**Background**

Singers, schools and rehearsal rooms need a cheap, complete set: a floor stand with a boom that holds a hand-held microphone in front of a singer or an instrument, with the microphone and its cable. One person sets it up, alters it often and carries it home.

**Goals**

- The top of the upright adjusts from 1,050 mm or lower to 1,350 mm or higher.
- The microphone's holder reaches at least 550 mm from the upright. The boom swings from 50° below level to 80° above.
- The microphone can be placed within 20 mm of any wanted spot, and stays there.
- The stand stays up on a level floor with the boom fully out in any direction.
- The upright does not sink under a 50 N hand. The base survives a 300 N foot.
- The microphone favours sound from the front, covers 100 Hz to 12 kHz and can be muted by thumb.

**Constraints**

- 30,000 sets a year, at an ex-works cost of 15 euros including the cable.
- At most 3.3 kg without the cable.
- On the floor, the stand stays within a 900 mm circle. With the boom unit taken off, the rest packs into a round bag 150 mm across.
- Everyday settings need no tools and no more than 2 N m by hand.
- The upright and the boom both end in the standard male 5/8 inch, 27 threads per inch microphone thread, so that other makers' fittings go on.
- The microphone's output is a three-pin XLR to IEC 61076-2-103.
- Indoor use, damp hands, wooden floors that must not be marked.
- The maker is a stand and hardware factory. Its shaping tools may have at most four side movements, and assembly is by hand with small presses.

**Design reasoning**

**What the boom does to everything below it**

I start with the boom level and fully out, because that sets the loads. The microphone with its plug is about 0.33 kg at 0.70 m, or 2.3 N m. The tube, stud and clip bring the total to about 3.4 N m at the tilt joint, or 3.2 N m with a small weight on the boom's tail. I rate the joint at 3.5 N m to leave something for the cable.

A counterweight can't cancel this. At full reach its centre is only 0.11 m behind the pivot, so 3.4 N m would take 3.4 / (9.81 x 0.11), about 3 kg, which is nearly the whole mass allowance. I use a 21 mm steel bar, 86 mm long, which weighs about 0.2 kg. It takes off some of the moment and is also the boom's end stop. Friction does the holding.

**A base that packs**

A round plate is the simplest base. At the full 3.3 kg, balance alone needs a radius of 3.5 / (3.3 x 9.81) = 0.108 m. That plate is 216 mm across and can't enter a 150 mm bag, so the base must fold.

A braced tripod with a high collar folds well, but needs a second collar, three struts and six more pivots. At 15 euros I choose three low legs on one hub, each with a solid stop. The price of that choice is a large force at the stop. A 300 N foot puts 100 N on each leg, 413 mm from its hinge. The stop bears about 16 mm above the hinge, so it sees 100 x 413 / 16, about 2.6 kN, on a face 10 mm wide and 4.5 mm high: about 58 MPa. Moulded nylon would creep under that, so the hub and the knuckles are zinc die castings. The hub has a 5 mm bridge behind each stop.

The legs are 21 x 1 mm steel tube, 395 mm long. At the knuckle, 39 N m on a section modulus of 300 mm³ gives 131 MPa, just over half the yield of S235. Each tube is crimped on its knuckle and carries a rubber foot.

The boom sets the legs' length. With 345 mm tubes the tipping line between two legs would be 193 mm out. To be safe I count the stand 0.4 kg lighter than my sum of the pieces, here 2.52 kg. That gives 2.52 x 9.81 x 0.193 = 4.8 N m against 3.5, so a push of about 1 N at boom height would tip it. The boom belongs over a leg, but that can't be left to the user. Hence the longer legs, and a steel bar of 0.2 kg low in the upright. The bar is 18.1 mm thick and 100 mm long, and is glued in above the bottom plug, in the 148 mm that the lowered inner tube leaves free.

The M5 hinge bolts take the stop's 2.6 kN in bending. With ribs 13.5 mm apart, that is 1,290 x (6.75 - 2.5) = 5,500 N mm. Stock bolts this short are threaded inside the knuckle, and the thread's core would see about 860 MPa; class 8.8 yields at 640. Mine are made to order with a plain 5 mm shank through the knuckle, which sees 450 MPa.

Weight keeps the legs spread when the stand is down. When it is lifted they would flop, so three disc springs under each hinge bolt's head press the knuckle against one rib with 325 N. To pack, the user loosens the hub's knob, slides the hub up the upright and folds the legs down through 82°.

**Two tubes and a grip**

Two telescoping tubes give the height: 20 mm outside and 815 mm long, and 15 mm outside and 680 mm long, both with 0.8 mm walls. The stud's top runs from 945 to 1,548 mm. The boom uses the same 15 mm stock, so both studs have the same spigot. Under 3.5 N m the inner tube sees 3,500 / 120 = 29 MPa.

For the height lock I compare a side screw with a twist sleeve. The screw would hold, but it sticks out where the cable runs. The sleeve stays within 25.4 mm and grips all round. It screws down an M20 x 1 steel body and closes a split acetal collet. With 1.5 N m, the thread gives about 1.5 / (0.2 x 0.020) = 375 N. Through the 10.6° cone, with friction of 0.2, that becomes roughly 185 N of grip. The load is 50 N plus about 12 N of stand above it.

The steel body is pressed into the outer tube, and the inner tube's ends are crimped. This is cheap and quick, but the tubes can't easily be parted again for repair.

**Tilt without steps**

A toothed joint would hold surely. But at 661 mm from the pivot, staying within 20 mm means steps of 40 mm, or 3.5°. That is 104 teeth, only about 1 mm apart on a 34 mm disc. I use two rubber discs between an aluminium tongue and the cheeks of the boom holder. A wing handle at 1.5 N m pulls with 1.5 / (0.2 x 0.006) = 1,250 N. Two faces at a 12 mm mean radius and friction of 0.5 then hold about 15 N m.

The cheeks must not use up this force in bending. Their free gap is therefore 16.4 mm, the thickness of the stack. The tilt bolt is a carriage bolt with a full 6 mm shank. The commoner reduced shank would leave the tongue bearing on a little thread at one edge.

The holder is glass-filled nylon. It carries the boom at its two ends, 112 mm apart overall, and a knob presses a nylon shoe on the tube to lock it. The hub locks the same way. The knob's bolt would grind into bare nylon as it turns, so each shoe has a steel pad, 6.5 mm across, pressed into its floor. At 1.5 N m the bolt's 1,250 N then rests on 33 mm² of nylon, at 38 MPa. One knob moulding, over M6 bolts of three lengths, serves the hub, the boom and the microphone clip.

**The microphone**

I buy the capsule: dynamic, cardioid, 80 Hz to 14 kHz. It sits in a rubber mount inside a zinc handle that also screens the wiring. A slide switch with 4 mm of travel shorts pins 2 and 3. The grille is two bought wire domes soldered to a steel band and a threaded ring, with foam inside against breath. An open nylon cradle, moulded 0.3 mm a side under the handle's taper, grips it by spring.

**Making it**

At 30,000 a year, dies and moulds pay for the shaped pieces, and the tubes are only sawn, drilled where needed and powder coated. The hub draws almost wholly along the upright's axis; only the pins round the knob's thread come from the side. The holder's cheek gap opens downward and its shoe pocket forward, and its boom bore is drilled afterwards. Studs are cold-headed with rolled threads. The clutch body, lock rings, grille ring and the upright's bar are turned, and the shoes' pads are punched. Fasteners, springs, capsule, switch, connectors and cable are bought.

**Order of assembly**

1. Glue the steel bar into the outer tube from below, and pin the bottom plug in under it.
2. Press a steel pad into each shoe. Fit the legs, shoe and knob to the hub, and slide the hub on from the top.
3. Crimp the top stud into the inner tube. Thread on sleeve, collet and clutch body from below, then crimp in the guide bush.
4. Feed this into the outer tube and press the clutch body home.
5. Add lock ring, swivel, discs, holder, bolt and wing.
6. Put nut and shoe in the holder, pass the boom through, glue on the weight and fit the knob.
7. Add the clip, then the finished microphone and its cable.

**Check against the brief**

- Height: met, 945 to 1,548 mm.
- Reach: met, 661 mm to the clip's pivot.
- Swing: met, 68° down to 90° up at any reach.
- Placing within 20 mm: met, since every setting is stepless. Staying there: to be tested; the sums give 15 N m against 3.5.
- Standing in any direction: to be tested. Between two legs the tipping line is 218 mm out. Even at 2.8 kg, 0.4 under my sum of the pieces, that gives 2.8 x 9.81 x 0.218 = 6.0 N m against 3.5, 1.7 times the load, though a push of about 1.5 N at boom height still tips it. That stays open: floor circle and mass leave almost no room for a larger base, so the boom must give up some of its reach beyond 550 mm, or the buyer must say what push is enough. Whether the hinge springs hold legs this long when the stand is lifted is to be tested, once their friction is worked out against a leg's weight.
- 50 N on the upright: to be tested, at the clutch and at the hub's clamp.
- 300 N on the base: to be tested. For a foot on the middle of the hub the sums give 58 MPa at the stops, 131 MPa in the legs and 5,500 / 12.3 = 450 MPa in the hinge bolts, which all can bear. A foot may also land on a single leg. At the leg's root it makes the bolt's stress 500 MPa, still under 640, since that leg then bears 110 N instead of 100. The leg itself bends most with the foot 110 mm from the upright's axis: 150 N x 326 mm = 49 N m, or 163 MPa against 235.
- Sound: not yet shown. The bare capsule's rating covers 100 Hz to 12 kHz, but range and pattern must be measured in the finished microphone, behind foam and grille. Muting: met by the switch, which shorts the output.
- Mass: to be tested. It is specified at 3.2 kg, my sum of the pieces. That is too near the limit of 3.3 kg to call met, so the first sets will be weighed.
- Floor circle: met, 890 mm. Bag: met, 114 mm across.
- Hand effort: 1.5 N m in the sums; to be tested. Tools: none needed, as knobs, a wing and a sleeve lock every setting.
- Threads: met; each stud engages 16 mm. XLR: three pins, but the shell and latch slot cast in the handle must be checked against IEC 61076-2-103.
- Side movements: met; the hub needs one and the holder at most three.
- Assembly with small presses: open until the forces for the crimps and the clutch body are worked out.
- Damp hands and floor marks: coated steel and rubber feet; to be tested.
- Cost: not costed, so the 15 euros is unproven; pieces, bought parts, cable and labour must be priced before release. Shared tube stock, one knob, the single hub and the pressed-in clutch serve it; the upright's bar and the made-to-order hinge bolts add to it.

design.py (build123d, millimetres) builds the pieces and their assembly, and ends with product, the parts list, where each made piece names the folder of its shop programs. Its other words: bodies: what moves as one, the first standing still; joins: how the copies of a body hold; joints: a tree, each at 0 in the pose drawn; flexible: thin and springy; stops: copies that meet at the end of a range; cables: drawn only; order: each copy with the way it comes from, and how far; show: about six seconds of the product at work; in_place: wound, tied or threaded where it sits; yearly: how many are made in a year; spec: the ratings, loads, sizes and flows of such a product. Part 1 of 2:

FILE: design.py
import math

from build123d import *
from build123d.topology.shape_core import SkipClean


DRAFT, CORE_DRAFT, SEAT_DRAFT = 1.5, 1, 0.6
STUD_D, STUD_PITCH = 15.875, 25.4 / 27  # the 5/8"-27 microphone stand thread
STUD_BLANK, STUD_RUN_OUT = STUD_D - 0.65 * STUD_PITCH, 1.5  # the thread is rolled
M2, M5, M6 = 2, 5, 6
PAN, TILT, NOD, LEG_SLOPE = -45, 41.5, 70, 7

# Tubes
TUBE_WALL, LEG_WALL = 0.8, 1
OUTER_D, OUTER_L = 20, 815
INNER_D, INNER_L = 15, 680
BOOM_D, BOOM_L = 15, 705
LEG_D, LEG_L = 21, 395
GRIP, STRETCH = 0.08, 0.8  # interference of a spigot before it is knurled, and of rubber
COAT = 0.07  # room that the collet leaves for the inner tube's powder coat
CRIMP_W, CRIMP_DEPTH = 4, 0.6  # the groove that a tube is crimped into
OUTER_SPIGOT_D, INNER_SPIGOT_D = OUTER_D - 2 * TUBE_WALL + GRIP, INNER_D - 2 * TUBE_WALL + GRIP

# Hub
LEGS = (60, 180, 300)
HUB_R, HUB_TOP_R, HUB_H, SKIRT_H, HUB_WALL = 34.5, 13, 81, 33, 2.5
HUB_BORE, BOSS_R, ROOM_H = 20.5, 12.8, 65
HINGE_R, HINGE_H, SLOT_W, SLOT_H, RIB = 22, 11, 10.8, 24.5, 2.5
BOLT_HOLE, ACCESS_D, STOP_FLAT = 5.2, 10.1, 0.7
BRIDGE_R, LEG_NUT_AF, NUT_POCKET = 28.5, 8, 3.5
BOX_L, BOX_W, HUB_SCREW_H = 30, 19, 73.5
HUB_SHOE_BACK, BOOM_SHOE_BACK = 17, 12.5  # from the tube's axis
SHOE_W, SHOE_WRAP, SHOE_FLOOR, SHOE_PLAY, POCKET_START = 12, 1.2, 2, 0.6, 4.5
PAD_D, PAD_T = 6.5, 1  # steel, between a shoe and its knob's bolt

# Legs
KNUCKLE_W, KNUCKLE_R, COLLAR_X, LEG_START, LUG_W, LUG_H = 10, 8, 17, 21.5, 16, 20
SPIGOT_L, SPIGOT_WALL, SPIGOT_PLAY = 22, 2.5, 0.2
SPACER_D, SPACER_BORE, SPACER_L = 10, 5.2, 5
SPRING_D, SPRING_BORE, SPRING_T, SPRING_CONE, SPRING_TRAVEL, SPRINGS = 10, 5.2, 0.5, 0.25, 0.19, 3  # DIN 2093 A10 at 325 N
FOOT_D, FOOT_MOUTH_D, FOOT_L, FOOT_BAND, FOOT_ROUND, FOOT_FLOOR = 35, 30, 38, 20, 6, 7
FOOT_END = LEG_START + LEG_L + FOOT_FLOOR

# Clutch
SLEEVE_D, SLEEVE_TOP_D, SLEEVE_L, SLEEVE_NECK_D, SLEEVE_NECK = 25.4, 24, 75, 22, 5
CLUTCH_D, CLUTCH_PITCH, CLUTCH_L, CLUTCH_SPIGOT, GUIDE_BORE = 20, 1, 16, 36, 15.5  # M20 x 1
SKIRT_L, SLEEVE_THREAD = 38, 16
COLLET_D, COLLET_TIP_D, COLLET_L, COLLET_CONE, COLLET_SLIT, COLLET_SQUEEZE = 18.4, 16.6, 16, 4, 2, 0.1
BUSH_D, BUSH_L, PEG_L, PEG_WALL = 17.6, 8, 14, 2
PLUG_D, PLUG_RIM, PLUG_L, PLUG_WALL, CROSS_PIN_D, CROSS_PIN_Z = 24, 3.5, 20, 3.5, 4, 9
BALLAST_D, BALLAST_L = OUTER_D - 2 * TUBE_WALL - 0.3, 100  # with room for glue
STUD_COLLAR_D, STUD_COLLAR, STUD_L, STUD_SPIGOT, RELIEF, THREAD_LEAD = 19.5, 11, 21, 20, 2, 0.7
RING_D, RING_T, RING_EDGE, STUD_IN = 23, 3, 0.3, 16

# Tilt joint
SWIVEL_D, SWIVEL_H, BARREL_H, NECK_W, TONGUE_T, CHEEK_R = 22.5, 57, 24, 19, 14, 19
SOCKET_L, SOCKET_DRILL, GATE_FLAT = 18, 20, 0.3
DISC_D, DISC_HOLE, DISC_T, DISC_SEAT, PIVOT_HOLE = 34, 10, 2, 0.8, 6.5
HOLDER_W, HOLDER_H, HOLDER_REAR, HOLDER_FRONT, BOOM_RISE = 24, 25, -60, 52, 41
CLAMP_L, CLAMP_H, CLAMP_NEAR, CLAMP_FAR = 22, 29, 20, 13.5
HOLDER_WALL, CHEEK_FILLET = 3.5, 2
NUT_AF, NUT_T = 10, 3.2  # ISO 4035 M6
WING_SPAN, WING_H, WING_T, WING_HUB_D, WING_THREAD = 54, 32, 6, 15, 14
TILT_BOLT_L, BOLT_SQUARE, WASHER_D, WASHER_T = 35, 6.4, 18, 1.6  # DIN 603 and ISO 7093, M6
KNOB_D, KNOB_H, KNOB_WALL, KNOB_SEAT = 25, 17, 2.4, 9
HUB_BOLT_L, BOOM_BOLT_L, CLIP_BOLT_L = 35, 25, 30
LEG_BOLT_L, LEG_THREAD = 30, 11  # the shank is plain through the knuckle

# Boom
WEIGHT_D, WEIGHT_L, WEIGHT_X, WEIGHT_STEP, WEIGHT_ROUND = 21, 86, -150, 4, 2
WEIGHT_BORE, WEIGHT_SEAT = 15.3, 25
BOOM_END = WEIGHT_X - WEIGHT_SEAT + BOOM_L
CABLE_D, TIDY_L, TIDY_WALL, TIDY_STAND = 5, 11, 1.6, 3
TIDY_PINCH, TIDY_MOUTH = 1.2, 0.7  # how much smaller than its tube a clip is moulded, and its mouth as a share of the tube
BOOM_TIDY_X, POLE_TIDY_Z, POLE_TIDY_TURN = 308, 226, -60

# Microphone clip
BASE_L, BASE_H, BASE_W, EAR_R, EAR_GAP_L, BLADE_T = 36, 23, 21, 9, 14, 10
MIC_RISE, CRADLE_REAR, CRADLE_FRONT, CRADLE_WALL, CRADLE_GAP, LIP_H = 34, -18, 35, 2.5, 17, 16
CRADLE_PINCH = 0.3  # how far the handle springs each side open
BLADE_REAR, BLADE_FRONT = 15, 30  # how far the blade's edges lean
BLADE_H, BLADE_RIM, BLADE_RECESS, EYE_RIM = 21, 2, 3.5, 3.5

# Microphone; lengths run from the handle's tail
TAIL_X, TAIL_R, WAIST_X, WAIST_R, HANDLE_L, MOUTH_R = -22, 11.5, 85, 13.8, 129, 16
XLR_BORE, XLR_L, INSERT_L, PIN_D, PIN_L = 16, 26, 10, 2.4, 9  # three-pin XLR to IEC 61076-2-103
XLR_PINS = EARTH, HOT, COLD = (4.06, 0), (-4.06, 0), (0, -3.8)  # pins 1, 2 and 3
LATCH_X, LATCH_L, LATCH_W, KEY_W, KEY_H = 7, 4, 4.4, 1.5, 0.7
GRILLE_THREAD, GRILLE_PITCH, GRILLE_IN, MOUNT_X, MOUNT_SEAT_R = 28, 1, 7, 117, 12  # M28 x 1
SWITCH_X, SWITCH_Z, SWITCH_SCREWS, SWITCH_TRAVEL, FRAME_T = 90, 12, 26, 4, 0.6
SWITCH_L, SWITCH_W, SWITCH_H, LEVER = 14, 7, 7, 4
PLATE_L, PLATE_W, PLATE_T = 34, 10, 1.4
BALL_R, MESH_T, MESH_WIRE, MESH_PITCH = 25, 0.7, 0.9, 3  # woven wire drawn as a flat lattice
BOWL_DEPTH, BOWL_H, BOWL_HOLE, DOME_SKIRT, BAND_L, BAND_T, FLANGE_T, RING_LIP = 18.5, 24, 27, 6, 5, 0.9, 2, 1.5
SOLDER_GAP, MOUNT_PLUG, MOUNT_FREE = 0.1, 7, 0.3
LINER_D, LINER_L, LINER_T, FOAM_DISC_D, FOAM_DISC_T = 39, 42, 4, 32, 10
CAPSULE_D, CAPSULE_L, STEM_D, STEM_L, STEM_X = 23, 16, 17, 26, 123
PLUG_SHELL_D, PLUG_SHELL_L, BOOT_L, BOOT_THREAD, BOOT_IN, BOOT_FLUTES = 19, 22, 38, 16, 8, 10

LOW = (Align.CENTER, Align.CENTER, Align.MIN)
HIGH = (Align.CENTER, Align.CENTER, Align.MAX)
ALONG_X = Rot(0, 90, 0)


def sin(angle):
    return math.sin(math.radians(angle))


def cos(angle):
    return math.cos(math.radians(angle))


def tan(angle):
    return math.tan(math.radians(angle))


def revolved(*corners):
    """A round body about z from its corners (r, z); a third number rounds that corner."""
    with BuildPart() as body:
        with BuildSketch(Plane.XZ) as outline:
            Polygon(*[c[:2] for c in corners], align=None)
            for r, z, radius in (c for c in corners if len(c) == 3):
                fillet(outline.vertices().sort_by_distance((r, z))[0], radius)
        revolve(axis=Axis.Z)
    return body.part


def pin(plane, d, length, draft=CORE_DRAFT):
    """A drafted core pin that stands on the plane."""
    with BuildPart(plane) as body:
        Cone(d / 2, d / 2 - length * tan(draft), length, align=LOW)
    return body.part


def pad(plane, width, height, length, radius=1, draft=CORE_DRAFT):
    """A drafted block with round corners that stands on the plane."""
    with BuildPart() as body:
        with BuildSketch(plane):
            RectangleRounded(width, height, radius)
        extrude(amount=length, taper=draft)
    return body.part


def drilled(plane, d, depth, pitch=0, tapped=0):
    """A drilled hole with its point, into the plane; with a pitch it is tapped to d."""
    r = round(d - pitch, 1) / 2
    mouth = [(d / 2, 0), (d / 2, tapped), (r, tapped)] if pitch else [(r, 0)]
    return plane * revolved((0, 0), *mouth, (r, depth), (0, depth + r / tan(59)))


def facing(origin, way):
    """The plane at origin that looks along an axis; its x is the piece's x, or else y."""
    return Plane(origin, (0, 1, 0) if way[0] else (1, 0, 0), way)


def crimp_groove(r, z):
    """Its corners on a spigot of radius r, about z."""
    floor = CRIMP_W / 2 - CRIMP_DEPTH
    return (r, z - CRIMP_W / 2), (r - CRIMP_DEPTH, z - floor), (r - CRIMP_DEPTH, z + floor), (r, z + CRIMP_W / 2)


def make_tube(d, length, wall=TUBE_WALL):
    with BuildPart() as tube:
        with BuildSketch():
            Circle(d / 2)
            Circle(d / 2 - wall, mode=Mode.SUBTRACT)
        extrude(amount=length)
    return tube.part


CROSS_DRILL = facing((0, -OUTER_D / 2, CROSS_PIN_Z), (0, 1, 0))


def make_outer_tube():
    with BuildPart() as tube:
        add(make_tube(OUTER_D, OUTER_L))
        add(drilled(CROSS_DRILL, CROSS_PIN_D + 0.2, OUTER_D + 1), mode=Mode.SUBTRACT)
    return tube.part


def make_inner_tube():
    return make_tube(INNER_D, INNER_L)


def make_boom_tube():
    return make_tube(BOOM_D, BOOM_L)


def make_leg():
    return make_tube(LEG_D, LEG_L, LEG_WALL)


# ---------------------------------------------------------------- Base
def skirt_r(z):
    return HUB_R - z * tan(DRAFT)


SLOT_MOUTH = SLOT_W + 2 * HINGE_H * tan(SEAT_DRAFT)
NUT_SEAT = SLOT_MOUTH / 2 + RIB + (HINGE_H + 2) * tan(SEAT_DRAFT)
LEG_DRILL = facing((HINGE_R, -HUB_R, HINGE_H), (0, 1, 0))
# The bolt is borne in both ribs, in the near one by a sliding spacer, through which disc springs press the knuckle on the far one.
LEG_DRILLS = ((ACCESS_D, HUB_R - SLOT_W / 2 + 1), (BOLT_HOLE, HUB_R + NUT_SEAT + 1))


def leg_slot(start, height):
    """The gap that a knuckle swings in, along +x."""
    with BuildPart() as gap:
        with BuildSketch(Plane.YZ.offset(start)):
            Trapezoid(SLOT_MOUTH, height, 90 - SEAT_DRAFT, align=(Align.CENTER, Align.MIN))
        extrude(amount=HUB_R + 5 - start)
    return gap.part


def corner_pins():
    """They core the box round the knob's thread."""
    return [pin(facing((BOX_L + 4, y, HUB_SCREW_H + z), (-1, 0, 0)), 3, BOX_L + 1 - HUB_SHOE_BACK) for y in (6.3, -6.3) for z in (4, -4)]


def nut_keeper():
    """Two walls on the far rib."""
    start = HINGE_R - LEG_NUT_AF / 2 - 2
    with BuildPart() as keeper:
        add(pad(facing(((start + HUB_R) / 2, NUT_SEAT + NUT_POCKET / 2 - 0.5, 0), (0, 0, 1)), HUB_R - start, NUT_POCKET + 1, HUB_H, 0.5, -SEAT_DRAFT))
        add(pad(facing((HINGE_R, NUT_SEAT, 0), (0, 0, 1)), LEG_NUT_AF + 0.6, 4 * NUT_POCKET, HUB_H, 2), mode=Mode.SUBTRACT)
    return keeper.part


def hub_casting():
    with BuildPart() as ribs:
        with BuildSketch(Plane.YZ):
            Trapezoid(SLOT_MOUTH + 2 * RIB + 2 * HUB_H * tan(SEAT_DRAFT), HUB_H, 90 + SEAT_DRAFT, align=(Align.CENTER, Align.MIN))
        extrude(amount=HUB_R)
        add(leg_slot(0, HUB_H) & pin(Plane.XY, 2 * BRIDGE_R, HUB_H, DRAFT), mode=Mode.SUBTRACT)  # leaves a bridge behind the leg's stop
        add(nut_keeper())
    with BuildPart() as room:  # cored from below
        add(revolved((BOSS_R, 0), (HUB_R - HUB_WALL, 0), (skirt_r(SKIRT_H) - HUB_WALL, SKIRT_H - 1),
                     (BOSS_R + 3.7, ROOM_H, 1), (BOSS_R + ROOM_H * tan(CORE_DRAFT), ROOM_H, 1)))
        add(pad(facing((21.5, 0, 0), (0, 0, 1)), 14, BOX_W - 4, HUB_SCREW_H - SHOE_W / 2 - 2, 2))
        with PolarLocations(0, len(LEGS), LEGS[0]):
            add(ribs.part, mode=Mode.SUBTRACT)
    with BuildPart() as hub:
        add(revolved((0, 0), (HUB_R, 0), (skirt_r(SKIRT_H), SKIRT_H, 3), (HUB_TOP_R, HUB_H, 1.5), (0, HUB_H)))
        add(pad(facing((BOX_L / 2, 0, HUB_H), (0, 0, -1)), BOX_L, BOX_W, HUB_H - SKIRT_H, 2, -DRAFT))
        add([room.part, *corner_pins()], mode=Mode.SUBTRACT)
        add(Pos(0, 0, HUB_SCREW_H) * shoe_pocket(HUB_SHOE_BACK, HUB_H - HUB_SCREW_H), mode=Mode.SUBTRACT)
        with PolarLocations(0, len(LEGS), LEGS[0]):
            add(leg_slot(HINGE_R, SLOT_H), mode=Mode.SUBTRACT)
            add(pad(facing((HUB_R - STOP_FLAT + 5, 0, 0), (0, 0, 1)), 10, 2 * LUG_W, HUB_H, 1, -DRAFT), mode=Mode.SUBTRACT)
    return hub.part


def shoe_pocket(back, top):
    """Open toward +z, beside a tube that runs along z; the screw lies on the x axis."""
    length = back + SHOE_PLAY - POCKET_START
    return pad(facing((POCKET_START + length / 2, 0, -SHOE_W / 2 - 0.2), (0, 0, 1)),
               length, SHOE_W + 0.2, top + SHOE_W / 2 + 1, 0.8, -CORE_DRAFT)


def make_hub():
    with BuildPart() as hub:
        add(hub_casting())
        Cylinder(HUB_BORE / 2, HUB_H, align=LOW, mode=Mode.SUBTRACT)
        with Locations(facing((HUB_SHOE_BACK, 0, HUB_SCREW_H), (1, 0, 0))):
            Cylinder(M6 / 2, BOX_L, align=LOW, mode=Mode.SUBTRACT)
        with PolarLocations(0, len(LEGS), LEGS[0]):
            for d, depth in LEG_DRILLS:
                add(drilled(LEG_DRILL, d, depth), mode=Mode.SUBTRACT)
    return hub.part


def make_shoe(tube_d, back):
    """Stands between the knob's bolt and the tube, whose axis is z."""
    front, depth = tube_d / 2 - SHOE_WRAP, back - tube_d / 2 - SHOE_FLOOR
    with BuildPart() as shoe:
        add(pad(facing((front, 0, 0), (1, 0, 0)), SHOE_W, SHOE_W, back - front))
        Cylinder(tube_d / 2, 2 * SHOE_W, mode=Mode.SUBTRACT)
        add(pin(facing((back, 0, 0), (-1, 0, 0)), PAD_D - 0.1 + 2 * depth * tan(2), depth, 2), mode=Mode.SUBTRACT)  # grips the pad at its floor
    return shoe.part


def make_hub_shoe():
    return make_shoe(OUTER_D, HUB_SHOE_BACK)


def make_boom_shoe():
    return make_shoe(BOOM_D, BOOM_SHOE_BACK)


def make_shoe_pad():
    """Keeps the knob's bolt from grinding into the shoe."""
    with BuildPart() as plate:
        Cylinder(PAD_D / 2, PAD_T, align=LOW)
    return plate.part


def on_skirt(z):
    """A point of the flat on the hub's skirt, as the spread knuckle sees it."""
    x, up = skirt_r(z) - STOP_FLAT - HINGE_R, z - HINGE_H
    return x * cos(LEG_SLOPE) - up * sin(LEG_SLOPE), x * sin(LEG_SLOPE) + up * cos(LEG_SLOPE)


def make_knuckle():
    """The pivot is the y axis; the nose bears on the hub's skirt."""
    spigot_r, end = (LEG_D - SPIGOT_PLAY) / 2 - LEG_WALL, LEG_START + SPIGOT_L
    foot, top = on_skirt(HINGE_H + KNUCKLE_R - 2), on_skirt(HINGE_H + LUG_H - 2)
    with BuildPart() as knuckle:
        with BuildSketch(Plane.XZ):
            Circle(KNUCKLE_R)
            Rectangle(COLLAR_X + 2, 2 * KNUCKLE_R, align=(Align.MIN, Align.CENTER))
        extrude(amount=KNUCKLE_W / 2, both=True, taper=DRAFT)
        with BuildSketch(Plane.XZ):
            Polygon(foot, (COLLAR_X + 2, foot[1]), (COLLAR_X + 2, top[1]), top, align=None)
        extrude(amount=KNUCKLE_W / 2, both=True, taper=CORE_DRAFT)
        with BuildSketch(Plane.XZ):
            with Locations((COLLAR_X, 0)):
                RectangleRounded(LEG_START - COLLAR_X - 0.4, LUG_H, 1.5, align=Align.MIN)
        extrude(amount=LUG_W / 2, both=True, taper=DRAFT)
        add(ALONG_X * revolved((0, COLLAR_X + 0.5), (LEG_D / 2, COLLAR_X + 1.2), (LEG_D / 2, LEG_START), (spigot_r, LEG_START),
                               *crimp_groove(spigot_r, end - SPIGOT_L / 2), (spigot_r, end - 1), (spigot_r - 0.5, end), (0, end)))
        add(pin(facing((end, 0, 0), (-1, 0, 0)), 2 * (spigot_r - SPIGOT_WALL), end - COLLAR_X - 3, DRAFT), mode=Mode.SUBTRACT)
        for way in (1, -1):
            add(pad(facing((11, way * KNUCKLE_W / 2, 0), (0, -way, 0)), 10, 11, 3.5, 1.5, 3), mode=Mode.SUBTRACT)
            add(pad(facing((COLLAR_X - 2.5, way * KNUCKLE_W / 2, 13), (0, -way, 0)), 4, 8, 3, 1.2, 3), mode=Mode.SUBTRACT)
            add(pin(facing((0, way * KNUCKLE_W / 2, 0), (0, -way, 0)), BOLT_HOLE + 0.2, KNUCKLE_W / 2), mode=Mode.SUBTRACT)
    return knuckle.part


def make_foot():
    """The closed end stands on z = 0."""
    r, bore = FOOT_D / 2, (LEG_D - STRETCH) / 2
    with BuildPart() as foot:
        add(revolved((0, 0), (r, 0, FOOT_ROUND), (r, FOOT_BAND), (r - 0.8, FOOT_BAND + 1), (FOOT_MOUTH_D / 2, FOOT_L, 1.5),
                     (bore, FOOT_L, 0.8), (bore, FOOT_FLOOR), (0, FOOT_FLOOR)))
    return foot.part


def make_knob():
    """Moulded over the head of an M6 hexagon bolt, whose shank points to -z."""
    r, boss = KNOB_D / 2, M6 / 2 + KNOB_WALL
    with BuildPart() as knob:
        with BuildSketch(Plane.XZ):
            with BuildLine():
                dome = CenterArc((0, KNOB_H - r + 0.1), r - 0.1, 0, 90)
                Polyline(dome @ 1, (0, 0), (r, 0), dome @ 0)
            make_face()
        revolve(axis=Axis.Z)
        add(revolved((boss, 0), (r - KNOB_WALL, 0), (r - KNOB_WALL - 0.4, KNOB_SEAT - 1.5, 1), (boss + 0.3, KNOB_SEAT - 1.5, 1)),
            mode=Mode.SUBTRACT)
        add(make_hex_bolt(CLIP_BOLT_L).moved(Pos(0, 0, KNOB_SEAT)), mode=Mode.SUBTRACT)
    return knob.part


def plug_moulding():
    """The rim below z = 0 keeps the hub on the tube, and a cross pin keeps the plug in it.."""
    r = OUTER_D / 2 - TUBE_WALL - 0.2
    with BuildPart() as plug:
        add(revolved((0, -PLUG_RIM), (PLUG_D / 2 - PLUG_RIM * tan(SEAT_DRAFT), -PLUG_RIM, 0.8), (PLUG_D / 2, 0), (r, 0),
                     (r - (PLUG_L - 2) * tan(SEAT_DRAFT), PLUG_L - 2), (r - 0.8, PLUG_L), (r - PLUG_WALL + 0.2, PLUG_L), (r - PLUG_WALL - 0.2, 0, 1.5), (0, 0)))
    return plug.part


def make_bottom_plug():
    with BuildPart() as plug:
        add(plug_moulding())
        add(drilled(CROSS_DRILL, CROSS_PIN_D - 0.1, OUTER_D + 1), mode=Mode.SUBTRACT)
    return plug.part


def make_ballast():
    """Stands on the bottom plug, inside the outer tube."""
    with BuildPart() as ballast:
        Cylinder(BALLAST_D / 2, BALLAST_L, align=LOW)
        chamfer(ballast.edges().filter_by(GeomType.CIRCLE), 0.5)
    return ballast.part


def bush_cores():
    return (pin(facing((0, 0, PEG_L), (0, 0, -1)), INNER_SPIGOT_D - 2 * PEG_WALL, PEG_L + 3),
            pin(facing((0, 0, -BUSH_L), (0, 0, 1)), BUSH_D - 2 * PEG_WALL - 0.5, BUSH_L - 2.5))

def make_guide_bush():
    """The head below z = 0 runs in the outer tube, and ends the stroke at the clutch body.."""
    r = INNER_SPIGOT_D / 2
    with BuildPart() as bush:
        add(revolved((0, -BUSH_L), (BUSH_D / 2, -BUSH_L, 0.8), (BUSH_D / 2, -0.1), (r, 0), *crimp_groove(r, PEG_L / 2),
                     (r, PEG_L - 1), (r - 0.5, PEG_L), (0, PEG_L)))
        add(bush_cores(), mode=Mode.SUBTRACT)
    return bush.part


# ---------------------------------------------------------------- Clutch
def make_clutch_body():
    """The shoulder at z = 0 sits on the outer tube."""
    r, spigot, bore = CLUTCH_D / 2, OUTER_SPIGOT_D / 2, GUIDE_BORE / 2
    with BuildPart() as body:
        add(revolved((bore, -CLUTCH_SPIGOT), (spigot - 0.3, -CLUTCH_SPIGOT), (spigot, 1 - CLUTCH_SPIGOT), (spigot, 0), (r, 0),
                     (r, CLUTCH_L - THREAD_LEAD), (r - THREAD_LEAD, CLUTCH_L), (bore, CLUTCH_L)))
    return body.part


def collet_slit():
    return pad(facing((COLLET_D / 2 - 1, 0, 0), (0, 0, 1)), 6, COLLET_SLIT, COLLET_L, 0.5)


def make_collet():
    """Drawn as moulded."""
    r, bore = COLLET_D / 2, INNER_D / 2 + COAT
    with BuildPart() as collet:
        add(revolved((bore + 0.14, 0), (r, 0), (r - 0.15, COLLET_L - COLLET_CONE), (COLLET_TIP_D / 2, COLLET_L), (bore, COLLET_L),
                     (bore, COLLET_L - 2.5)))
        add(collet_slit(), mode=Mode.SUBTRACT)
    return collet.part


SLEEVE_DROP = SKIRT_L - 3  # how far the sleeve reaches down the outer tube
COLLET_TOP = SLEEVE_DROP + CLUTCH_L + COLLET_L  # in the sleeve

def sleeve_moulding():
    core, neck = (CLUTCH_D - CLUTCH_PITCH) / 2, SLEEVE_L - SLEEVE_NECK
    slope, tip = ((COLLET_D - COLLET_TIP_D) / 2 - 0.15) / COLLET_CONE, COLLET_TIP_D / 2 - COLLET_SQUEEZE
    with BuildPart() as sleeve:
        add(revolved((OUTER_D / 2 + 0.7, 0), (SLEEVE_D / 2, 0), (SLEEVE_TOP_D / 2, neck, 0.6), (SLEEVE_NECK_D / 2 + 0.1, neck),
                     (SLEEVE_NECK_D / 2, SLEEVE_L, 1), (GUIDE_BORE / 2, SLEEVE_L), (GUIDE_BORE / 2 + 0.08, COLLET_TOP + 2.4),
                     (tip - 2 * slope, COLLET_TOP + 2), (tip + (COLLET_CONE + 1) * slope, COLLET_TOP - COLLET_CONE - 1),
                     (core - 0.22, COLLET_TOP - COLLET_CONE - 2), (core + 0.02, SKIRT_L), (OUTER_D / 2 + 0.3, SKIRT_L - 1)))
    return sleeve.part


def make_clutch_sleeve():
    with BuildPart() as sleeve:
        add(sleeve_moulding())
        add(drilled(Plane.XY, CLUTCH_D, SKIRT_L + SLEEVE_THREAD + 2, CLUTCH_PITCH, SKIRT_L + SLEEVE_THREAD), mode=Mode.SUBTRACT)
    return sleeve.part


def stud_corners(start):
    """A knurled spigot below z = 0, and the 5/8"-27 thread from start up."""
    r, spigot = STUD_D / 2, INNER_SPIGOT_D / 2
    return ([(0, -STUD_SPIGOT), (spigot - 0.4, -STUD_SPIGOT), (spigot, 1.5 - STUD_SPIGOT), (spigot, 0)],
            [(r, start + STUD_L - THREAD_LEAD), (r - THREAD_LEAD, start + STUD_L), (0, start + STUD_L)])


def make_top_stud():
    spigot, tip = stud_corners(STUD_COLLAR)
    collar = STUD_COLLAR_D / 2
    with BuildPart() as stud:
        add(revolved(*spigot, (collar, 0, 0.5), (collar, STUD_COLLAR, 0.5), (STUD_BLANK / 2, STUD_COLLAR),
                     (STUD_BLANK / 2, STUD_COLLAR + STUD_RUN_OUT), (STUD_D / 2, STUD_COLLAR + STUD_RUN_OUT), *tip))
    return stud.part


def make_boom_stud():
    spigot, tip = stud_corners(0)
    with BuildPart() as stud:
        add(revolved(*spigot, (STUD_D / 2, 0), *tip))
    return stud.part


def make_lock_ring():
    """With the 5/8"-27 thread; its knurl is drawn plain."""
    with BuildPart() as ring:
        Cylinder(RING_D / 2, RING_T, align=LOW)
        chamfer(ring.edges().filter_by(GeomType.CIRCLE), RING_EDGE)
        Hole(STUD_D / 2)
    return ring.part


# ---------------------------------------------------------------- Tilt joint and boom
def swivel_casting():
    """The pivot is the y axis."""
    r = SWIVEL_D / 2
    with BuildPart() as swivel:
        with BuildSketch(Plane.XZ) as side:
            Circle(CHEEK_R)
            Rectangle(NECK_W, SWIVEL_H - BARREL_H + 2, align=(Align.CENTER, Align.MAX))
            fillet(side.vertices().filter_by_position(Axis.Y, -CHEEK_R, -CHEEK_R / 2), 6)
            with Locations((0, CHEEK_R)):  # a flat for the gate
                Rectangle(NECK_W, 2 * GATE_FLAT, mode=Mode.SUBTRACT)
        extrude(amount=TONGUE_T / 2, both=True, taper=2)
        add(revolved((0, 0), (r, 0), (r, BARREL_H, 6), (TONGUE_T / 2 - 1, BARREL_H + 8), (0, BARREL_H + 8)).moved(Pos(0, 0, -SWIVEL_H)))
        for way in (1, -1):  # a seat that grips the disc's rim, cored below
            face = facing((0, way * TONGUE_T / 2, 0), (0, -way, 0))
            add(pin(face, DISC_D - STRETCH / 2, DISC_SEAT, 3), mode=Mode.SUBTRACT)
            add(face * revolved((6.5, 0), (13, 0), (12.7, TONGUE_T / 2 - 1.5, 1), (6.8, TONGUE_T / 2 - 1.5, 1)), mode=Mode.SUBTRACT)
            add(pin(face, PIVOT_HOLE + 0.1, TONGUE_T / 2), mode=Mode.SUBTRACT)
        add(pin(facing((0, 0, -SWIVEL_H), (0, 0, 1)), STUD_D - 1.2, BARREL_H + 1, DRAFT), mode=Mode.SUBTRACT)
        add(pad(facing((0, 0, BARREL_H - SWIVEL_H), (0, 0, 1)), 12, 7, SWIVEL_H - BARREL_H - 16, 1.5, 2), mode=Mode.SUBTRACT)
    return swivel.part


def make_swivel():
    with BuildPart() as swivel:
        add(swivel_casting())
        add(drilled(facing((0, 0, -SWIVEL_H), (0, 0, 1)), STUD_D, SOCKET_DRILL, STUD_PITCH, SOCKET_L), mode=Mode.SUBTRACT)  # 5/8"-27
    return swivel.part


def make_friction_disc():
    with BuildPart() as disc:
        with BuildSketch():
            Circle(DISC_D / 2)
            Circle(DISC_HOLE / 2, mode=Mode.SUBTRACT)
        extrude(amount=DISC_T)
    return disc.part


CHEEK_GAP = TONGUE_T + 2 * (DISC_T - DISC_SEAT)  # at the discs' top edge: the cheeks are free until the wing draws them in
CLAMP_X = HOLDER_FRONT - CLAMP_L / 2
BOOM_CLAMP = Location(Plane((CLAMP_X, 0, BOOM_RISE), (0, -1, 0), (1, 0, 0)))


def cheek_gap():
    """The gap runs on up into the holder, which is a channel between the clamp and its rear wall."""
    rear, front, depth = HOLDER_REAR + HOLDER_WALL, CLAMP_X - CLAMP_L / 2 + 2.5, 2 * CHEEK_R
    with BuildPart() as gap:
        add(pad(facing(((rear + front) / 2, 0, -depth), (0, 0, 1)), front - rear, CHEEK_GAP + 2 * (depth + DISC_D / 2 - 2) * tan(SEAT_DRAFT),
                depth + BOOM_RISE + HOLDER_H / 2 - HOLDER_WALL, CHEEK_FILLET + 1, SEAT_DRAFT))
        fillet(gap.faces().sort_by(Axis.Z)[-1].edges(), CHEEK_FILLET)
    return gap.part


BOOM_NUT_X = BOOM_SHOE_BACK + SHOE_PLAY


def clamp_pocket(top):
    """For the shoe, and behind it the knob's nut, which is pressed down between two flats.."""
    floor = NUT_AF / 2 / cos(30)
    with BuildPart() as pocket:
        add(shoe_pocket(BOOM_SHOE_BACK, top))
        add(pad(facing((BOOM_NUT_X + NUT_T / 2 - 1, 0, -floor), (0, 0, 1)), NUT_T + 2 - 0.1, NUT_AF - 0.15, floor + top + 1, 0.3, -SEAT_DRAFT))
    return BOOM_CLAMP * pocket.part


def clamp_cores():
    """They leave even walls round the boom and the shoe.."""
    x, length, height, slot, web = CLAMP_X + 0.5, CLAMP_L - 7, CLAMP_H - 5, 2.6, 2
    with BuildPart() as cores:
        add(pad(facing((x, CLAMP_FAR, BOOM_RISE), (0, -1, 0)), length, height, CLAMP_FAR - web, 1, SEAT_DRAFT))
        with Locations(BOOM_CLAMP):
            Cylinder(GUIDE_BORE / 2 + 2.5, CLAMP_L, mode=Mode.SUBTRACT)
        for z in (height - slot, slot - height):
            add(pad(facing((x, -CLAMP_NEAR, BOOM_RISE + z / 2), (0, 1, 0)), length, slot, CLAMP_NEAR - web, 1, SEAT_DRAFT))
    return cores.part


def holder_moulding():
    """The pivot is the y axis, and the boom runs along x."""
    with BuildPart() as holder:
        with BuildSketch(Plane.XZ):
            with Locations((HOLDER_REAR, BOOM_RISE)):
                RectangleRounded(CLAMP_X - HOLDER_REAR, HOLDER_H, 1.5, align=(Align.MIN, Align.CENTER))
            Rectangle(2 * CHEEK_R, BOOM_RISE, align=(Align.CENTER, Align.MIN))
            Circle(CHEEK_R)
        extrude(amount=HOLDER_W / 2, both=True, taper=DRAFT)
        fillet(holder.faces().filter_by(Axis.Y).edges(), 1)
        for way, reach in ((-1, CLAMP_NEAR), (1, CLAMP_FAR)):
            add(pad(facing((CLAMP_X, 0, BOOM_RISE), (0, way, 0)), CLAMP_L, CLAMP_H, reach, 3, DRAFT))
            fillet(holder.faces().sort_by(Axis.Y)[0 if way < 0 else -1].edges(), 1.2)
        add([cheek_gap(), clamp_cores()], mode=Mode.SUBTRACT)
        add(pad(facing((0, -HOLDER_W / 2, 0), (0, 1, 0)), BOLT_SQUARE + 0.4, BOLT_SQUARE + 0.4, HOLDER_W / 2, 0.3), mode=Mode.SUBTRACT)
        add(pin(facing((0, HOLDER_W / 2, 0), (0, -1, 0)), PIVOT_HOLE + 0.1, HOLDER_W / 2), mode=Mode.SUBTRACT)
        add(clamp_pocket(HOLDER_FRONT - CLAMP_X), mode=Mode.SUBTRACT)
        add(pin(facing((CLAMP_X, -CLAMP_NEAR, BOOM_RISE), (0, 1, 0)), PIVOT_HOLE, CLAMP_NEAR - BOOM_NUT_X), mode=Mode.SUBTRACT)
    return holder.part


def make_boom_holder():
    with BuildPart() as holder:
        add(holder_moulding())
        with Locations(BOOM_CLAMP):
            Cylinder(GUIDE_BORE / 2, 4 * HOLDER_FRONT, mode=Mode.SUBTRACT)
    return holder.part


def wing_casting():
    """Its hub stands on z = 0."""
    tip, r = WING_SPAN / 2, WING_HUB_D / 2
    with BuildPart() as wing:
        with BuildSketch(Plane.XZ) as side:
            with BuildLine():
                Polyline((-tip, WING_H - 8), (-tip, 11), (-r + 2, 4), (r - 2, 4), (tip, 11), (tip, WING_H - 8))
                ThreePointArc((tip, WING_H - 8), (0, WING_H), (-tip, WING_H - 8))
            make_face()
            fillet(side.vertices().filter_by(lambda v: abs(v.X) > r), 2)
        extrude(amount=WING_T / 2, both=True, taper=4)
        fillet(wing.faces().filter_by(Axis.Y).edges(), 1)
        add(revolved((0, 0), (r, 0), (r - 2.5, WING_THREAD + 5, 4), (0, WING_THREAD + 10)))
    return wing.part


def make_wing():
    with BuildPart() as wing:
        add(wing_casting())
        add(drilled(Plane.XY, M6, WING_THREAD + 3, 1, WING_THREAD), mode=Mode.SUBTRACT)
    return wing.part


def make_counterweight():
    """The mouth is at z = 0."""
    r, bore = WEIGHT_D / 2, WEIGHT_BORE / 2
    with BuildPart() as weight:
        add(revolved((bore, 0), (r - 1, 0), (r - 1, -WEIGHT_STEP), (r, -WEIGHT_STEP - 1), (r, -WEIGHT_L, WEIGHT_ROUND), (0, -WEIGHT_L),
                     (0, -WEIGHT_SEAT - bore / tan(59)), (bore, -WEIGHT_SEAT)))
    return weight.part


def make_tidy(tube_d):
    """A springy cable clip round a tube on the z axis; the cable lies in its tip, toward +x."""
    def drop(grow):
        r, tip, reach = (tube_d - TIDY_PINCH) / 2 + grow, CABLE_D / 2 + 0.2 + grow, tidy_reach(tube_d)
        lean = math.degrees(math.acos((r - tip) / reach))
        with BuildPart() as body:
            with BuildSketch():
                with BuildLine():
                    round_tube = CenterArc((0, 0), r, lean, 360 - 2 * lean)
                    round_cable = CenterArc((reach, 0), tip, -lean, 2 * lean)
                    Line(round_tube @ 0, round_cable @ 1)
                    Line(round_tube @ 1, round_cable @ 0)
                make_face()
            extrude(amount=TIDY_L / 2, both=True, taper=SEAT_DRAFT if grow else -SEAT_DRAFT)
        return body.part
    with BuildPart() as clip:
        add(drop(TIDY_WALL))
        add(drop(0), mode=Mode.SUBTRACT)
        with BuildSketch():
            with Locations((-tube_d / 2, 0)):
                Rectangle(tube_d, TIDY_MOUTH * tube_d)
        extrude(amount=TIDY_L, both=True, taper=-SEAT_DRAFT, mode=Mode.SUBTRACT)
    return clip.part


def tidy_reach(tube_d):
    return (tube_d + CABLE_D) / 2 + TIDY_STAND


def make_boom_cable_clip():
    return make_tidy(BOOM_D)


def make_pole_cable_clip():
    return make_tidy(OUTER_D)


# ---------------------------------------------------------------- Microphone clip
def ear_gap():
    """The ears just touch the blade's rear edge."""
    mouth = BLADE_T - 0.06 + 2 * (BASE_L - EAR_GAP_L + EAR_R) * tan(SEAT_DRAFT)
    with BuildPart() as gap:
        with BuildSketch(Plane((-EAR_GAP_L, 0, 0), x_dir=(0, -1, 0))) as section:
            Trapezoid(mouth, BASE_L, 90 + SEAT_DRAFT, align=(Align.CENTER, Align.MIN))
            fillet(section.vertices().group_by(Axis.Y)[0], 1)
        extrude(amount=BASE_H, both=True)
    return gap.part


def base_cores():
    """For the socket, and in the four corners round it.."""
    return [pin(facing((-BASE_L, 0, 0), (1, 0, 0)), STUD_D - 1, BASE_L - EAR_GAP_L, SEAT_DRAFT),
            *(pin(facing((-BASE_L, y, z), (1, 0, 0)), 2.4, 14) for y in (7.6, -7.6) for z in (7.8, -7.8))]


def base_moulding():
    """The pivot is the y axis, and the boom lies toward -x."""
    lean = 5
    with BuildPart() as base:
        with BuildSketch(Plane.XZ):
            with BuildLine():
                ear = CenterArc((0, 0), EAR_R, lean - 90, 180 - 2 * lean)
                Polyline(ear @ 1, (-BASE_L - 5, BASE_H / 2 + 0.5), (-BASE_L - 5, -BASE_H / 2 - 0.5), ear @ 0)
            make_face()
        extrude(amount=BASE_W / 2, both=True, taper=4)
        fillet(base.faces().filter_by(Axis.Y).edges().filter_by(lambda e: e.center().X > -BASE_L), 1.5)
        Box(2 * BASE_L, 2 * BASE_W, BASE_H - GATE_FLAT, mode=Mode.INTERSECT)
        add(ear_gap(), mode=Mode.SUBTRACT)
        add(base_cores(), mode=Mode.SUBTRACT)
        with BuildSketch(facing((0, -BASE_W / 2, 0), (0, 1, 0))):
            RegularPolygon(NUT_AF / 2 + 0.1, 6, major_radius=False)
        extrude(amount=NUT_T, mode=Mode.SUBTRACT)
        for way in (1, -1):
            add(pin(facing((0, way * BASE_W / 2, 0), (0, -way, 0)), PIVOT_HOLE + 0.1, BASE_W / 2), mode=Mode.SUBTRACT)
    return base.part


def make_clip_base():
    with BuildPart() as base:
        add(base_moulding())
        add(drilled(Plane.YZ.offset(-BASE_L), STUD_D, SOCKET_DRILL, STUD_PITCH, SOCKET_L), mode=Mode.SUBTRACT)  # 5/8"-27
    return base.part


def handle_r(x):
    return TAIL_R + (WAIST_R - TAIL_R) * x / WAIST_X


def cradle_bore(grow=-CRADLE_PINCH, past=0):
    """The handle's taper, where it lies in the cradle."""
    ends = CRADLE_REAR - past, CRADLE_FRONT + past
    rear, front = ((handle_r(x - TAIL_X) + grow, x) for x in ends)
    return Pos(0, 0, MIC_RISE) * ALONG_X * Rot(0, 0, 170) * revolved((0, ends[0]), rear, front, (0, ends[1]))


def cradle_gap():
    """The opening between the lips, wider toward the front."""
    length = CRADLE_FRONT - CRADLE_REAR + 2
    with BuildPart() as gap:
        with BuildSketch(Plane((CRADLE_FRONT + 1, 0, MIC_RISE + 3), x_dir=(0, 1, 0))):
            Trapezoid(CRADLE_GAP + 1, length, 90 - CORE_DRAFT, align=(Align.CENTER, Align.MIN))
        extrude(amount=2 * LIP_H)
    return gap.part


def blade_outline(inset, top):
    """A fan that opens from the pivot up to the height top."""
    r = EAR_R - inset
    with BuildSketch() as outline:
        with BuildLine():
            eye = CenterArc((0, 0), r, 180 + BLADE_REAR, 180 - BLADE_REAR - BLADE_FRONT)
            rear, front = (top * tan(lean) + r / cos(lean) for lean in (BLADE_REAR, BLADE_FRONT))
            Polyline(eye @ 1, (front, top), (-rear, top), eye @ 0)
        make_face()
    return outline.sketch


def cradle_blank():
    """The pivot is the y axis, and the microphone points along +x."""
    with BuildPart() as cradle:
        add(cradle_bore(CRADLE_WALL))
        with BuildSketch(Plane.XZ):  # lips
            with Locations(((CRADLE_REAR + CRADLE_FRONT) / 2 + 1, MIC_RISE + LIP_H / 2)):
                RectangleRounded(CRADLE_FRONT - CRADLE_REAR - 5, LIP_H, 3)
        extrude(amount=CRADLE_GAP / 2 + CRADLE_WALL, both=True, taper=DRAFT)
        with BuildSketch(Plane.XZ):
            add(blade_outline(0, BLADE_H + 3))
        extrude(amount=BLADE_T / 2, both=True, taper=DRAFT)
        for way in (1, -1):
            face = facing((0, way * BLADE_T / 2, 0), (0, -way, 0))
            with BuildSketch(Plane.XZ.offset(-way * BLADE_T / 2)):
                add(blade_outline(BLADE_RIM, BLADE_H - 2))
            extrude(amount=way * BLADE_RECESS, taper=2, mode=Mode.SUBTRACT)
            add(pin(face, 2 * EAR_R - 0.4, BLADE_T / 2, -DRAFT))  # the ears bear on this ring
            add(pin(face, 2 * (EAR_R - EYE_RIM), BLADE_RECESS, 2), mode=Mode.SUBTRACT)
            add(pin(face, PIVOT_HOLE, BLADE_T / 2), mode=Mode.SUBTRACT)
    return cradle.part


def make_cradle():
    with BuildPart() as cradle:
        add(cradle_blank())
        add(cradle_bore(past=1), mode=Mode.SUBTRACT)
        add(cradle_gap(), mode=Mode.SUBTRACT)
    return cradle.part


# ---------------------------------------------------------------- Microphone
INSERT_SCREW_X, INSERT_SCREW_Z = XLR_L - INSERT_L / 2, 10
M2_HOLES = [SWITCH_X - SWITCH_SCREWS / 2, SWITCH_X + SWITCH_SCREWS / 2]


def handle_room():
    core = (GRILLE_THREAD - GRILLE_PITCH) / 2
    with BuildPart() as room:
        add(ALONG_X * revolved((0, XLR_L - 1), (6.4, XLR_L - 1), (6.5, XLR_L + 3), (9.7, XLR_L + 3, 1), (handle_r(WAIST_X) - 2.3, WAIST_X),
                               (MOUNT_SEAT_R, MOUNT_X), (core - 0.06, MOUNT_X), (core + 0.06, HANDLE_L), (0, HANDLE_L)))
        with BuildSketch(Plane.XZ):  # a flat under the switch
            Polygon((XLR_L, 7.7), (SWITCH_X + 18, 8.6), (SWITCH_X + 19, MOUTH_R), (XLR_L, MOUTH_R), align=None)
        extrude(amount=MOUTH_R, both=True, mode=Mode.SUBTRACT)
    return room.part


def keyway():
    """Takes the key of the XLR plug.."""
    return pad(facing((0, 0, XLR_BORE / 2 - 0.5), (1, 0, 0)), KEY_W + 0.8, 2 * (KEY_H + 0.9), XLR_L - INSERT_L, 0.3, SEAT_DRAFT)


def handle_casting():
    """Along +x from the tail, with the switch toward +z."""
    with BuildPart() as handle:
        with BuildSketch():
            with BuildLine():
                taper = Line((0, TAIL_R), (WAIST_X, WAIST_R))
                TangentArc(taper @ 1, (HANDLE_L, MOUTH_R), tangent=taper % 1)
                Polyline((HANDLE_L, MOUTH_R), (HANDLE_L, 0), (0, 0), (0, TAIL_R))
            make_face()
        revolve(axis=Axis.X)
        fillet(handle.edges().sort_by(Axis.X)[0], 1)
        add(handle_room(), mode=Mode.SUBTRACT)
        add([pin(facing((0, 0, 0), (1, 0, 0)), XLR_BORE - 0.6, XLR_L), keyway()], mode=Mode.SUBTRACT)
        add(pad(facing((SWITCH_X, 0, SWITCH_Z), (0, 0, 1)), PLATE_L + 0.4, PLATE_W + 0.4, 6, 2.2, -2), mode=Mode.SUBTRACT)
        add(pad(facing((SWITCH_X, 0, SWITCH_Z), (0, 0, -1)), SWITCH_L + 1, SWITCH_W + 1, 6, 0.6, 2), mode=Mode.SUBTRACT)
        add(pad(facing((LATCH_X, 0, 6), (0, 0, 1)), LATCH_L, LATCH_W, 8, 0.5, -2), mode=Mode.SUBTRACT)
        add(pin(facing((INSERT_SCREW_X, 0, INSERT_SCREW_Z), (0, 0, 1)), 4.6, 4, -3), mode=Mode.SUBTRACT)
    return handle.part


def make_mic_handle():
    with BuildPart() as handle:
        add(handle_casting())
        add(drilled(Plane.YZ, XLR_BORE, XLR_L), mode=Mode.SUBTRACT)
        with Locations(Plane.YZ.offset(HANDLE_L)):
            Cylinder(GRILLE_THREAD / 2, GRILLE_IN + 2, align=HIGH, mode=Mode.SUBTRACT)
        with Locations(*[(x, 0, 0) for x in M2_HOLES]):
            Cylinder(M2 / 2, MOUTH_R, align=LOW, mode=Mode.SUBTRACT)
        with Locations((INSERT_SCREW_X, 0, 0)):
            Cylinder(1.2, MOUTH_R, align=LOW, mode=Mode.SUBTRACT)
    return handle.part


def make_switch_plate():
    with BuildPart() as plate:
        add(pad(Plane.XY, PLATE_L, PLATE_W, PLATE_T, 2, 2))
        add(pad(Plane.XY, LEVER + SWITCH_TRAVEL + 1, LEVER + 0.8, PLATE_T, 0.5, -2), mode=Mode.SUBTRACT)
        with GridLocations(SWITCH_SCREWS, 0, 2, 1):
            Hole(1.2)
    return plate.part

RING_BORE, BAND_D = CAPSULE_D + 1, 2 * (BALL_R + SOLDER_GAP + BAND_T)


def make_grille_ring():
    """The flange stands on z = 0, with the M28 x 1 thread below it.."""
    r, bore, neck = GRILLE_THREAD / 2, RING_BORE / 2, GRILLE_THREAD / 2 - THREAD_LEAD
    with BuildPart() as ring:
        add(revolved((bore, -GRILLE_IN), (neck, -GRILLE_IN), (r, THREAD_LEAD - GRILLE_IN), (r, -RELIEF), (neck, -RELIEF), (neck, 0), (MOUTH_R, 0),
                     (MOUTH_R, FLANGE_T), (BOWL_HOLE / 2 - 0.1, FLANGE_T), (BOWL_HOLE / 2 - 0.1, FLANGE_T + RING_LIP), (bore, FLANGE_T + RING_LIP)))
    return ring.part


def bowl_form(less=0):
    """The rear dome as a solid, its floor on z = 0, smaller all round by less."""
    r = BALL_R - less
    dip = math.degrees(math.asin((BOWL_DEPTH - less) / r))
    with BuildPart() as bowl:
        with BuildSketch(Plane.XZ) as side:
            with BuildLine():
                wall = CenterArc((0, BOWL_DEPTH), r, -dip, dip)
                Polyline(wall @ 1, (r, BOWL_H), (0, BOWL_H), (0, less), wall @ 0)
            make_face()
            fillet(side.vertices().sort_by_distance(wall @ 0)[0], 2.5 - less)
        revolve(axis=Axis.Z)
    return bowl.part


def dome_form(less=0):
    """The front dome as a solid, its rim on z = 0, smaller all round by less."""
    r = BALL_R - less
    with BuildPart() as dome:
        with BuildSketch(Plane.XZ):
            with BuildLine():
                crown = CenterArc((0, DOME_SKIRT), r, 0, 90)
                Polyline(crown @ 1, (0, 0), (r, 0), crown @ 0)
            make_face()
        revolve(axis=Axis.Z)
    return dome.part

def woven(form, pole, start, end, hole=0):
    """Square wire cloth pressed over the ball from the pole's side, open between two angles from that pole."""
    def ray(u, v):
        off, turn = math.degrees(math.hypot(u, v) / BALL_R), math.degrees(math.atan2(v, u))
        return pole.from_local_coords(Vector(sin(off) * cos(turn), sin(off) * sin(turn), cos(off)) * (BALL_R + 1))

    half, steps = (MESH_PITCH - MESH_WIRE) / 2, [(k + 0.5) * MESH_PITCH for k in range(16)]
    cells = [(u, v) for u in steps for v in steps if start < math.degrees(math.hypot(u, v) / BALL_R) < end]
    mouths = [[ray(u + i * half, v + j * half) for i, j in ((1, 1), (-1, 1), (-1, -1), (1, -1))] for u, v in cells]
    with BuildPart() as quarter:
        add(form())
        add(form(MESH_T), mode=Mode.SUBTRACT)
        if hole:
            Cylinder(hole / 2, 4 * MESH_T, mode=Mode.SUBTRACT)
        with Locations(pole):
            Box(2 * BALL_R, 2 * BALL_R, 4 * BALL_R, align=(Align.MIN, Align.MIN, Align.CENTER), mode=Mode.INTERSECT)
        add([opening(corners, pole.origin) for corners in mouths], mode=Mode.SUBTRACT)
    first, *others = (Rot(0, 0, turn) * quarter.part for turn in (45, 135, 225, 315))
    with SkipClean():
        return first.fuse(*others, glue=True)


def opening(corners, centre):
    """A short prism through one mesh of the cloth."""
    middle = sum(corners, Vector()) / 4
    plane = Plane(middle, z_dir=centre - middle)
    return Solid.extrude(Face(Wire.make_polygon([c.project_to_plane(plane) for c in corners])), plane.z_dir * 2.5)


def make_front_dome():
    return woven(dome_form, Plane.XY.offset(DOME_SKIRT), 0, 94)


def make_rear_dome():
    return woven(bowl_form, Plane((0, 0, BOWL_DEPTH), z_dir=(0, 0, -1)), 53, 92, BOWL_HOLE)


def make_grille_band():
    return make_tube(BAND_D, BAND_L, BAND_T)


def make_foam_liner():
    """A strip of open-cell foam, rolled to a sleeve that is wedged between the two domes.."""
    return make_tube(LINER_D, LINER_L, LINER_T)


def make_foam_disc():
    """Open-cell foam that shuts the liner in front of the capsule.."""
    with BuildPart() as disc:
        Cylinder(FOAM_DISC_D / 2, FOAM_DISC_T, align=HIGH)
    return disc.part


def make_shock_mount():
    """Its plug is pressed into the handle, up to the flange at z = 0."""
    flange, seat, length = HANDLE_L - GRILLE_IN - MOUNT_X - MOUNT_FREE, STEM_X - MOUNT_X, 22
    rim, bore, plug = GRILLE_THREAD / 2 - 0.9, (STEM_D - STRETCH) / 2, MOUNT_SEAT_R + STRETCH / 2
    with BuildPart() as mount:
        add(revolved((6.5, -MOUNT_PLUG), (plug - 1, -MOUNT_PLUG), (plug - 0.1, 1.5 - MOUNT_PLUG), (plug, 0), (rim, 0), (rim, flange),
                     (RING_BORE / 2 - 0.7, flange), (RING_BORE / 2 - 1.2, length, 1), (bore, length), (bore, seat), (6.5, seat)))
    return mount.part


# ---------------------------------------------------------------- Bought parts
def make_hex(af, height, hole=0):
    with BuildPart() as part:
        with BuildSketch():
            RegularPolygon(af / 2, 6, major_radius=False)
            if hole:
                Circle(hole / 2, mode=Mode.SUBTRACT)
        extrude(amount=height)
    return part.part


def make_hex_bolt(length):
    with BuildPart() as bolt:
        add(make_hex(NUT_AF, 4))
        Cylinder(M6 / 2, length, align=HIGH)
    return bolt.part


def make_leg_bolt():
    with BuildPart() as bolt:
        add(revolved((0, -LEG_BOLT_L), (M5 / 2, -LEG_BOLT_L), (M5 / 2, 0), (4.25, 0), (4.25, 5, 0.5), (0, 5)))
        add(make_hex(4, 2.5).moved(Pos(0, 0, 2.5)), mode=Mode.SUBTRACT)
    return bolt.part


def make_leg_nut():
    with BuildPart() as nut:
        add(make_hex(LEG_NUT_AF, 4.7, M5))
        add(revolved((M5 / 2, 4.7), (3.75, 4.7), (3.2, 6.2), (M5 / 2, 6.2)))
    return nut.part


def make_leg_spacer():
    return make_tube(SPACER_D, SPACER_L, (SPACER_D - SPACER_BORE) / 2)


def make_disc_spring():
    """Unloaded, about its middle; the inner edge is on top."""
    r, bore, half = SPRING_D / 2, SPRING_BORE / 2, (SPRING_T + SPRING_CONE) / 2
    return revolved((r, -half), (r, SPRING_T - half), (bore, half), (bore, half - SPRING_T))


def make_cross_pin():
    with BuildPart() as dowel:
        Cylinder(CROSS_PIN_D / 2, OUTER_D, align=LOW)
        chamfer(dowel.edges().filter_by(GeomType.CIRCLE), 0.4)
    return dowel.part


def make_carriage_bolt():
    head, high, neck = 16, 3.5, 4  # DIN 603 M6
    dome = (head**2 / 4 + high**2) / (2 * high)
    with BuildPart() as bolt:
        with Locations((0, 0, high - dome)):
            Sphere(dome)
        split(bisect_by=Plane.XY)
        Box(BOLT_SQUARE, BOLT_SQUARE, neck, align=HIGH)
        Cylinder(M6 / 2, TILT_BOLT_L, align=HIGH)
    return bolt.part


def make_washer():
    return revolved((3.2, 0), (WASHER_D / 2, 0), (WASHER_D / 2, WASHER_T), (3.2, WASHER_T))


def make_small_screw():
    with BuildPart() as screw:
        add(revolved((0, -6), (M2 / 2, -6), (M2 / 2, 0), (2, 0), (2, 1.6, 0.9), (0, 1.6)))
        with Locations((0, 0, 1.6)):
            Box(2, 0.5, 2, mode=Mode.SUBTRACT)
            Box(0.5, 2, 2, mode=Mode.SUBTRACT)
    return screw.part


def make_capsule():
    """Diaphragm, coil and magnet in their housing."""
    with BuildPart() as capsule:
        add(revolved((0, 0), (STEM_D / 2, 0), (STEM_D / 2, STEM_L), (CAPSULE_D / 2, STEM_L), (CAPSULE_D / 2, STEM_L + CAPSULE_L, 3),
                     (0, STEM_L + CAPSULE_L)))
        with GridLocations(0, 7, 1, 2):
            Box(2, 0.5, 4, align=HIGH)
    return capsule.part


SWITCH_TAGS = (-4.5, 0, 4.5)


def make_switch_body():
    """The frame's ears lie on z = 0."""
    with BuildPart() as body:
        Box(SWITCH_SCREWS + 5, SWITCH_W, FRAME_T, align=LOW)
        with GridLocations(SWITCH_SCREWS, 0, 2, 1):
            Hole(1.2)
        Box(SWITCH_L, SWITCH_W, SWITCH_H, align=HIGH)
        Box(LEVER + SWITCH_TRAVEL, LEVER + 0.2, 4, mode=Mode.SUBTRACT)
        with Locations(*[(x, 0, -SWITCH_H) for x in SWITCH_TAGS]):
            Box(0.5, 2, 3.5, align=HIGH)
    return body.part


def make_switch_lever():
    with BuildPart() as lever:
        with Locations((0, 0, -1.95)):
            Box(LEVER, LEVER, 5.5, align=LOW)
    return lever.part
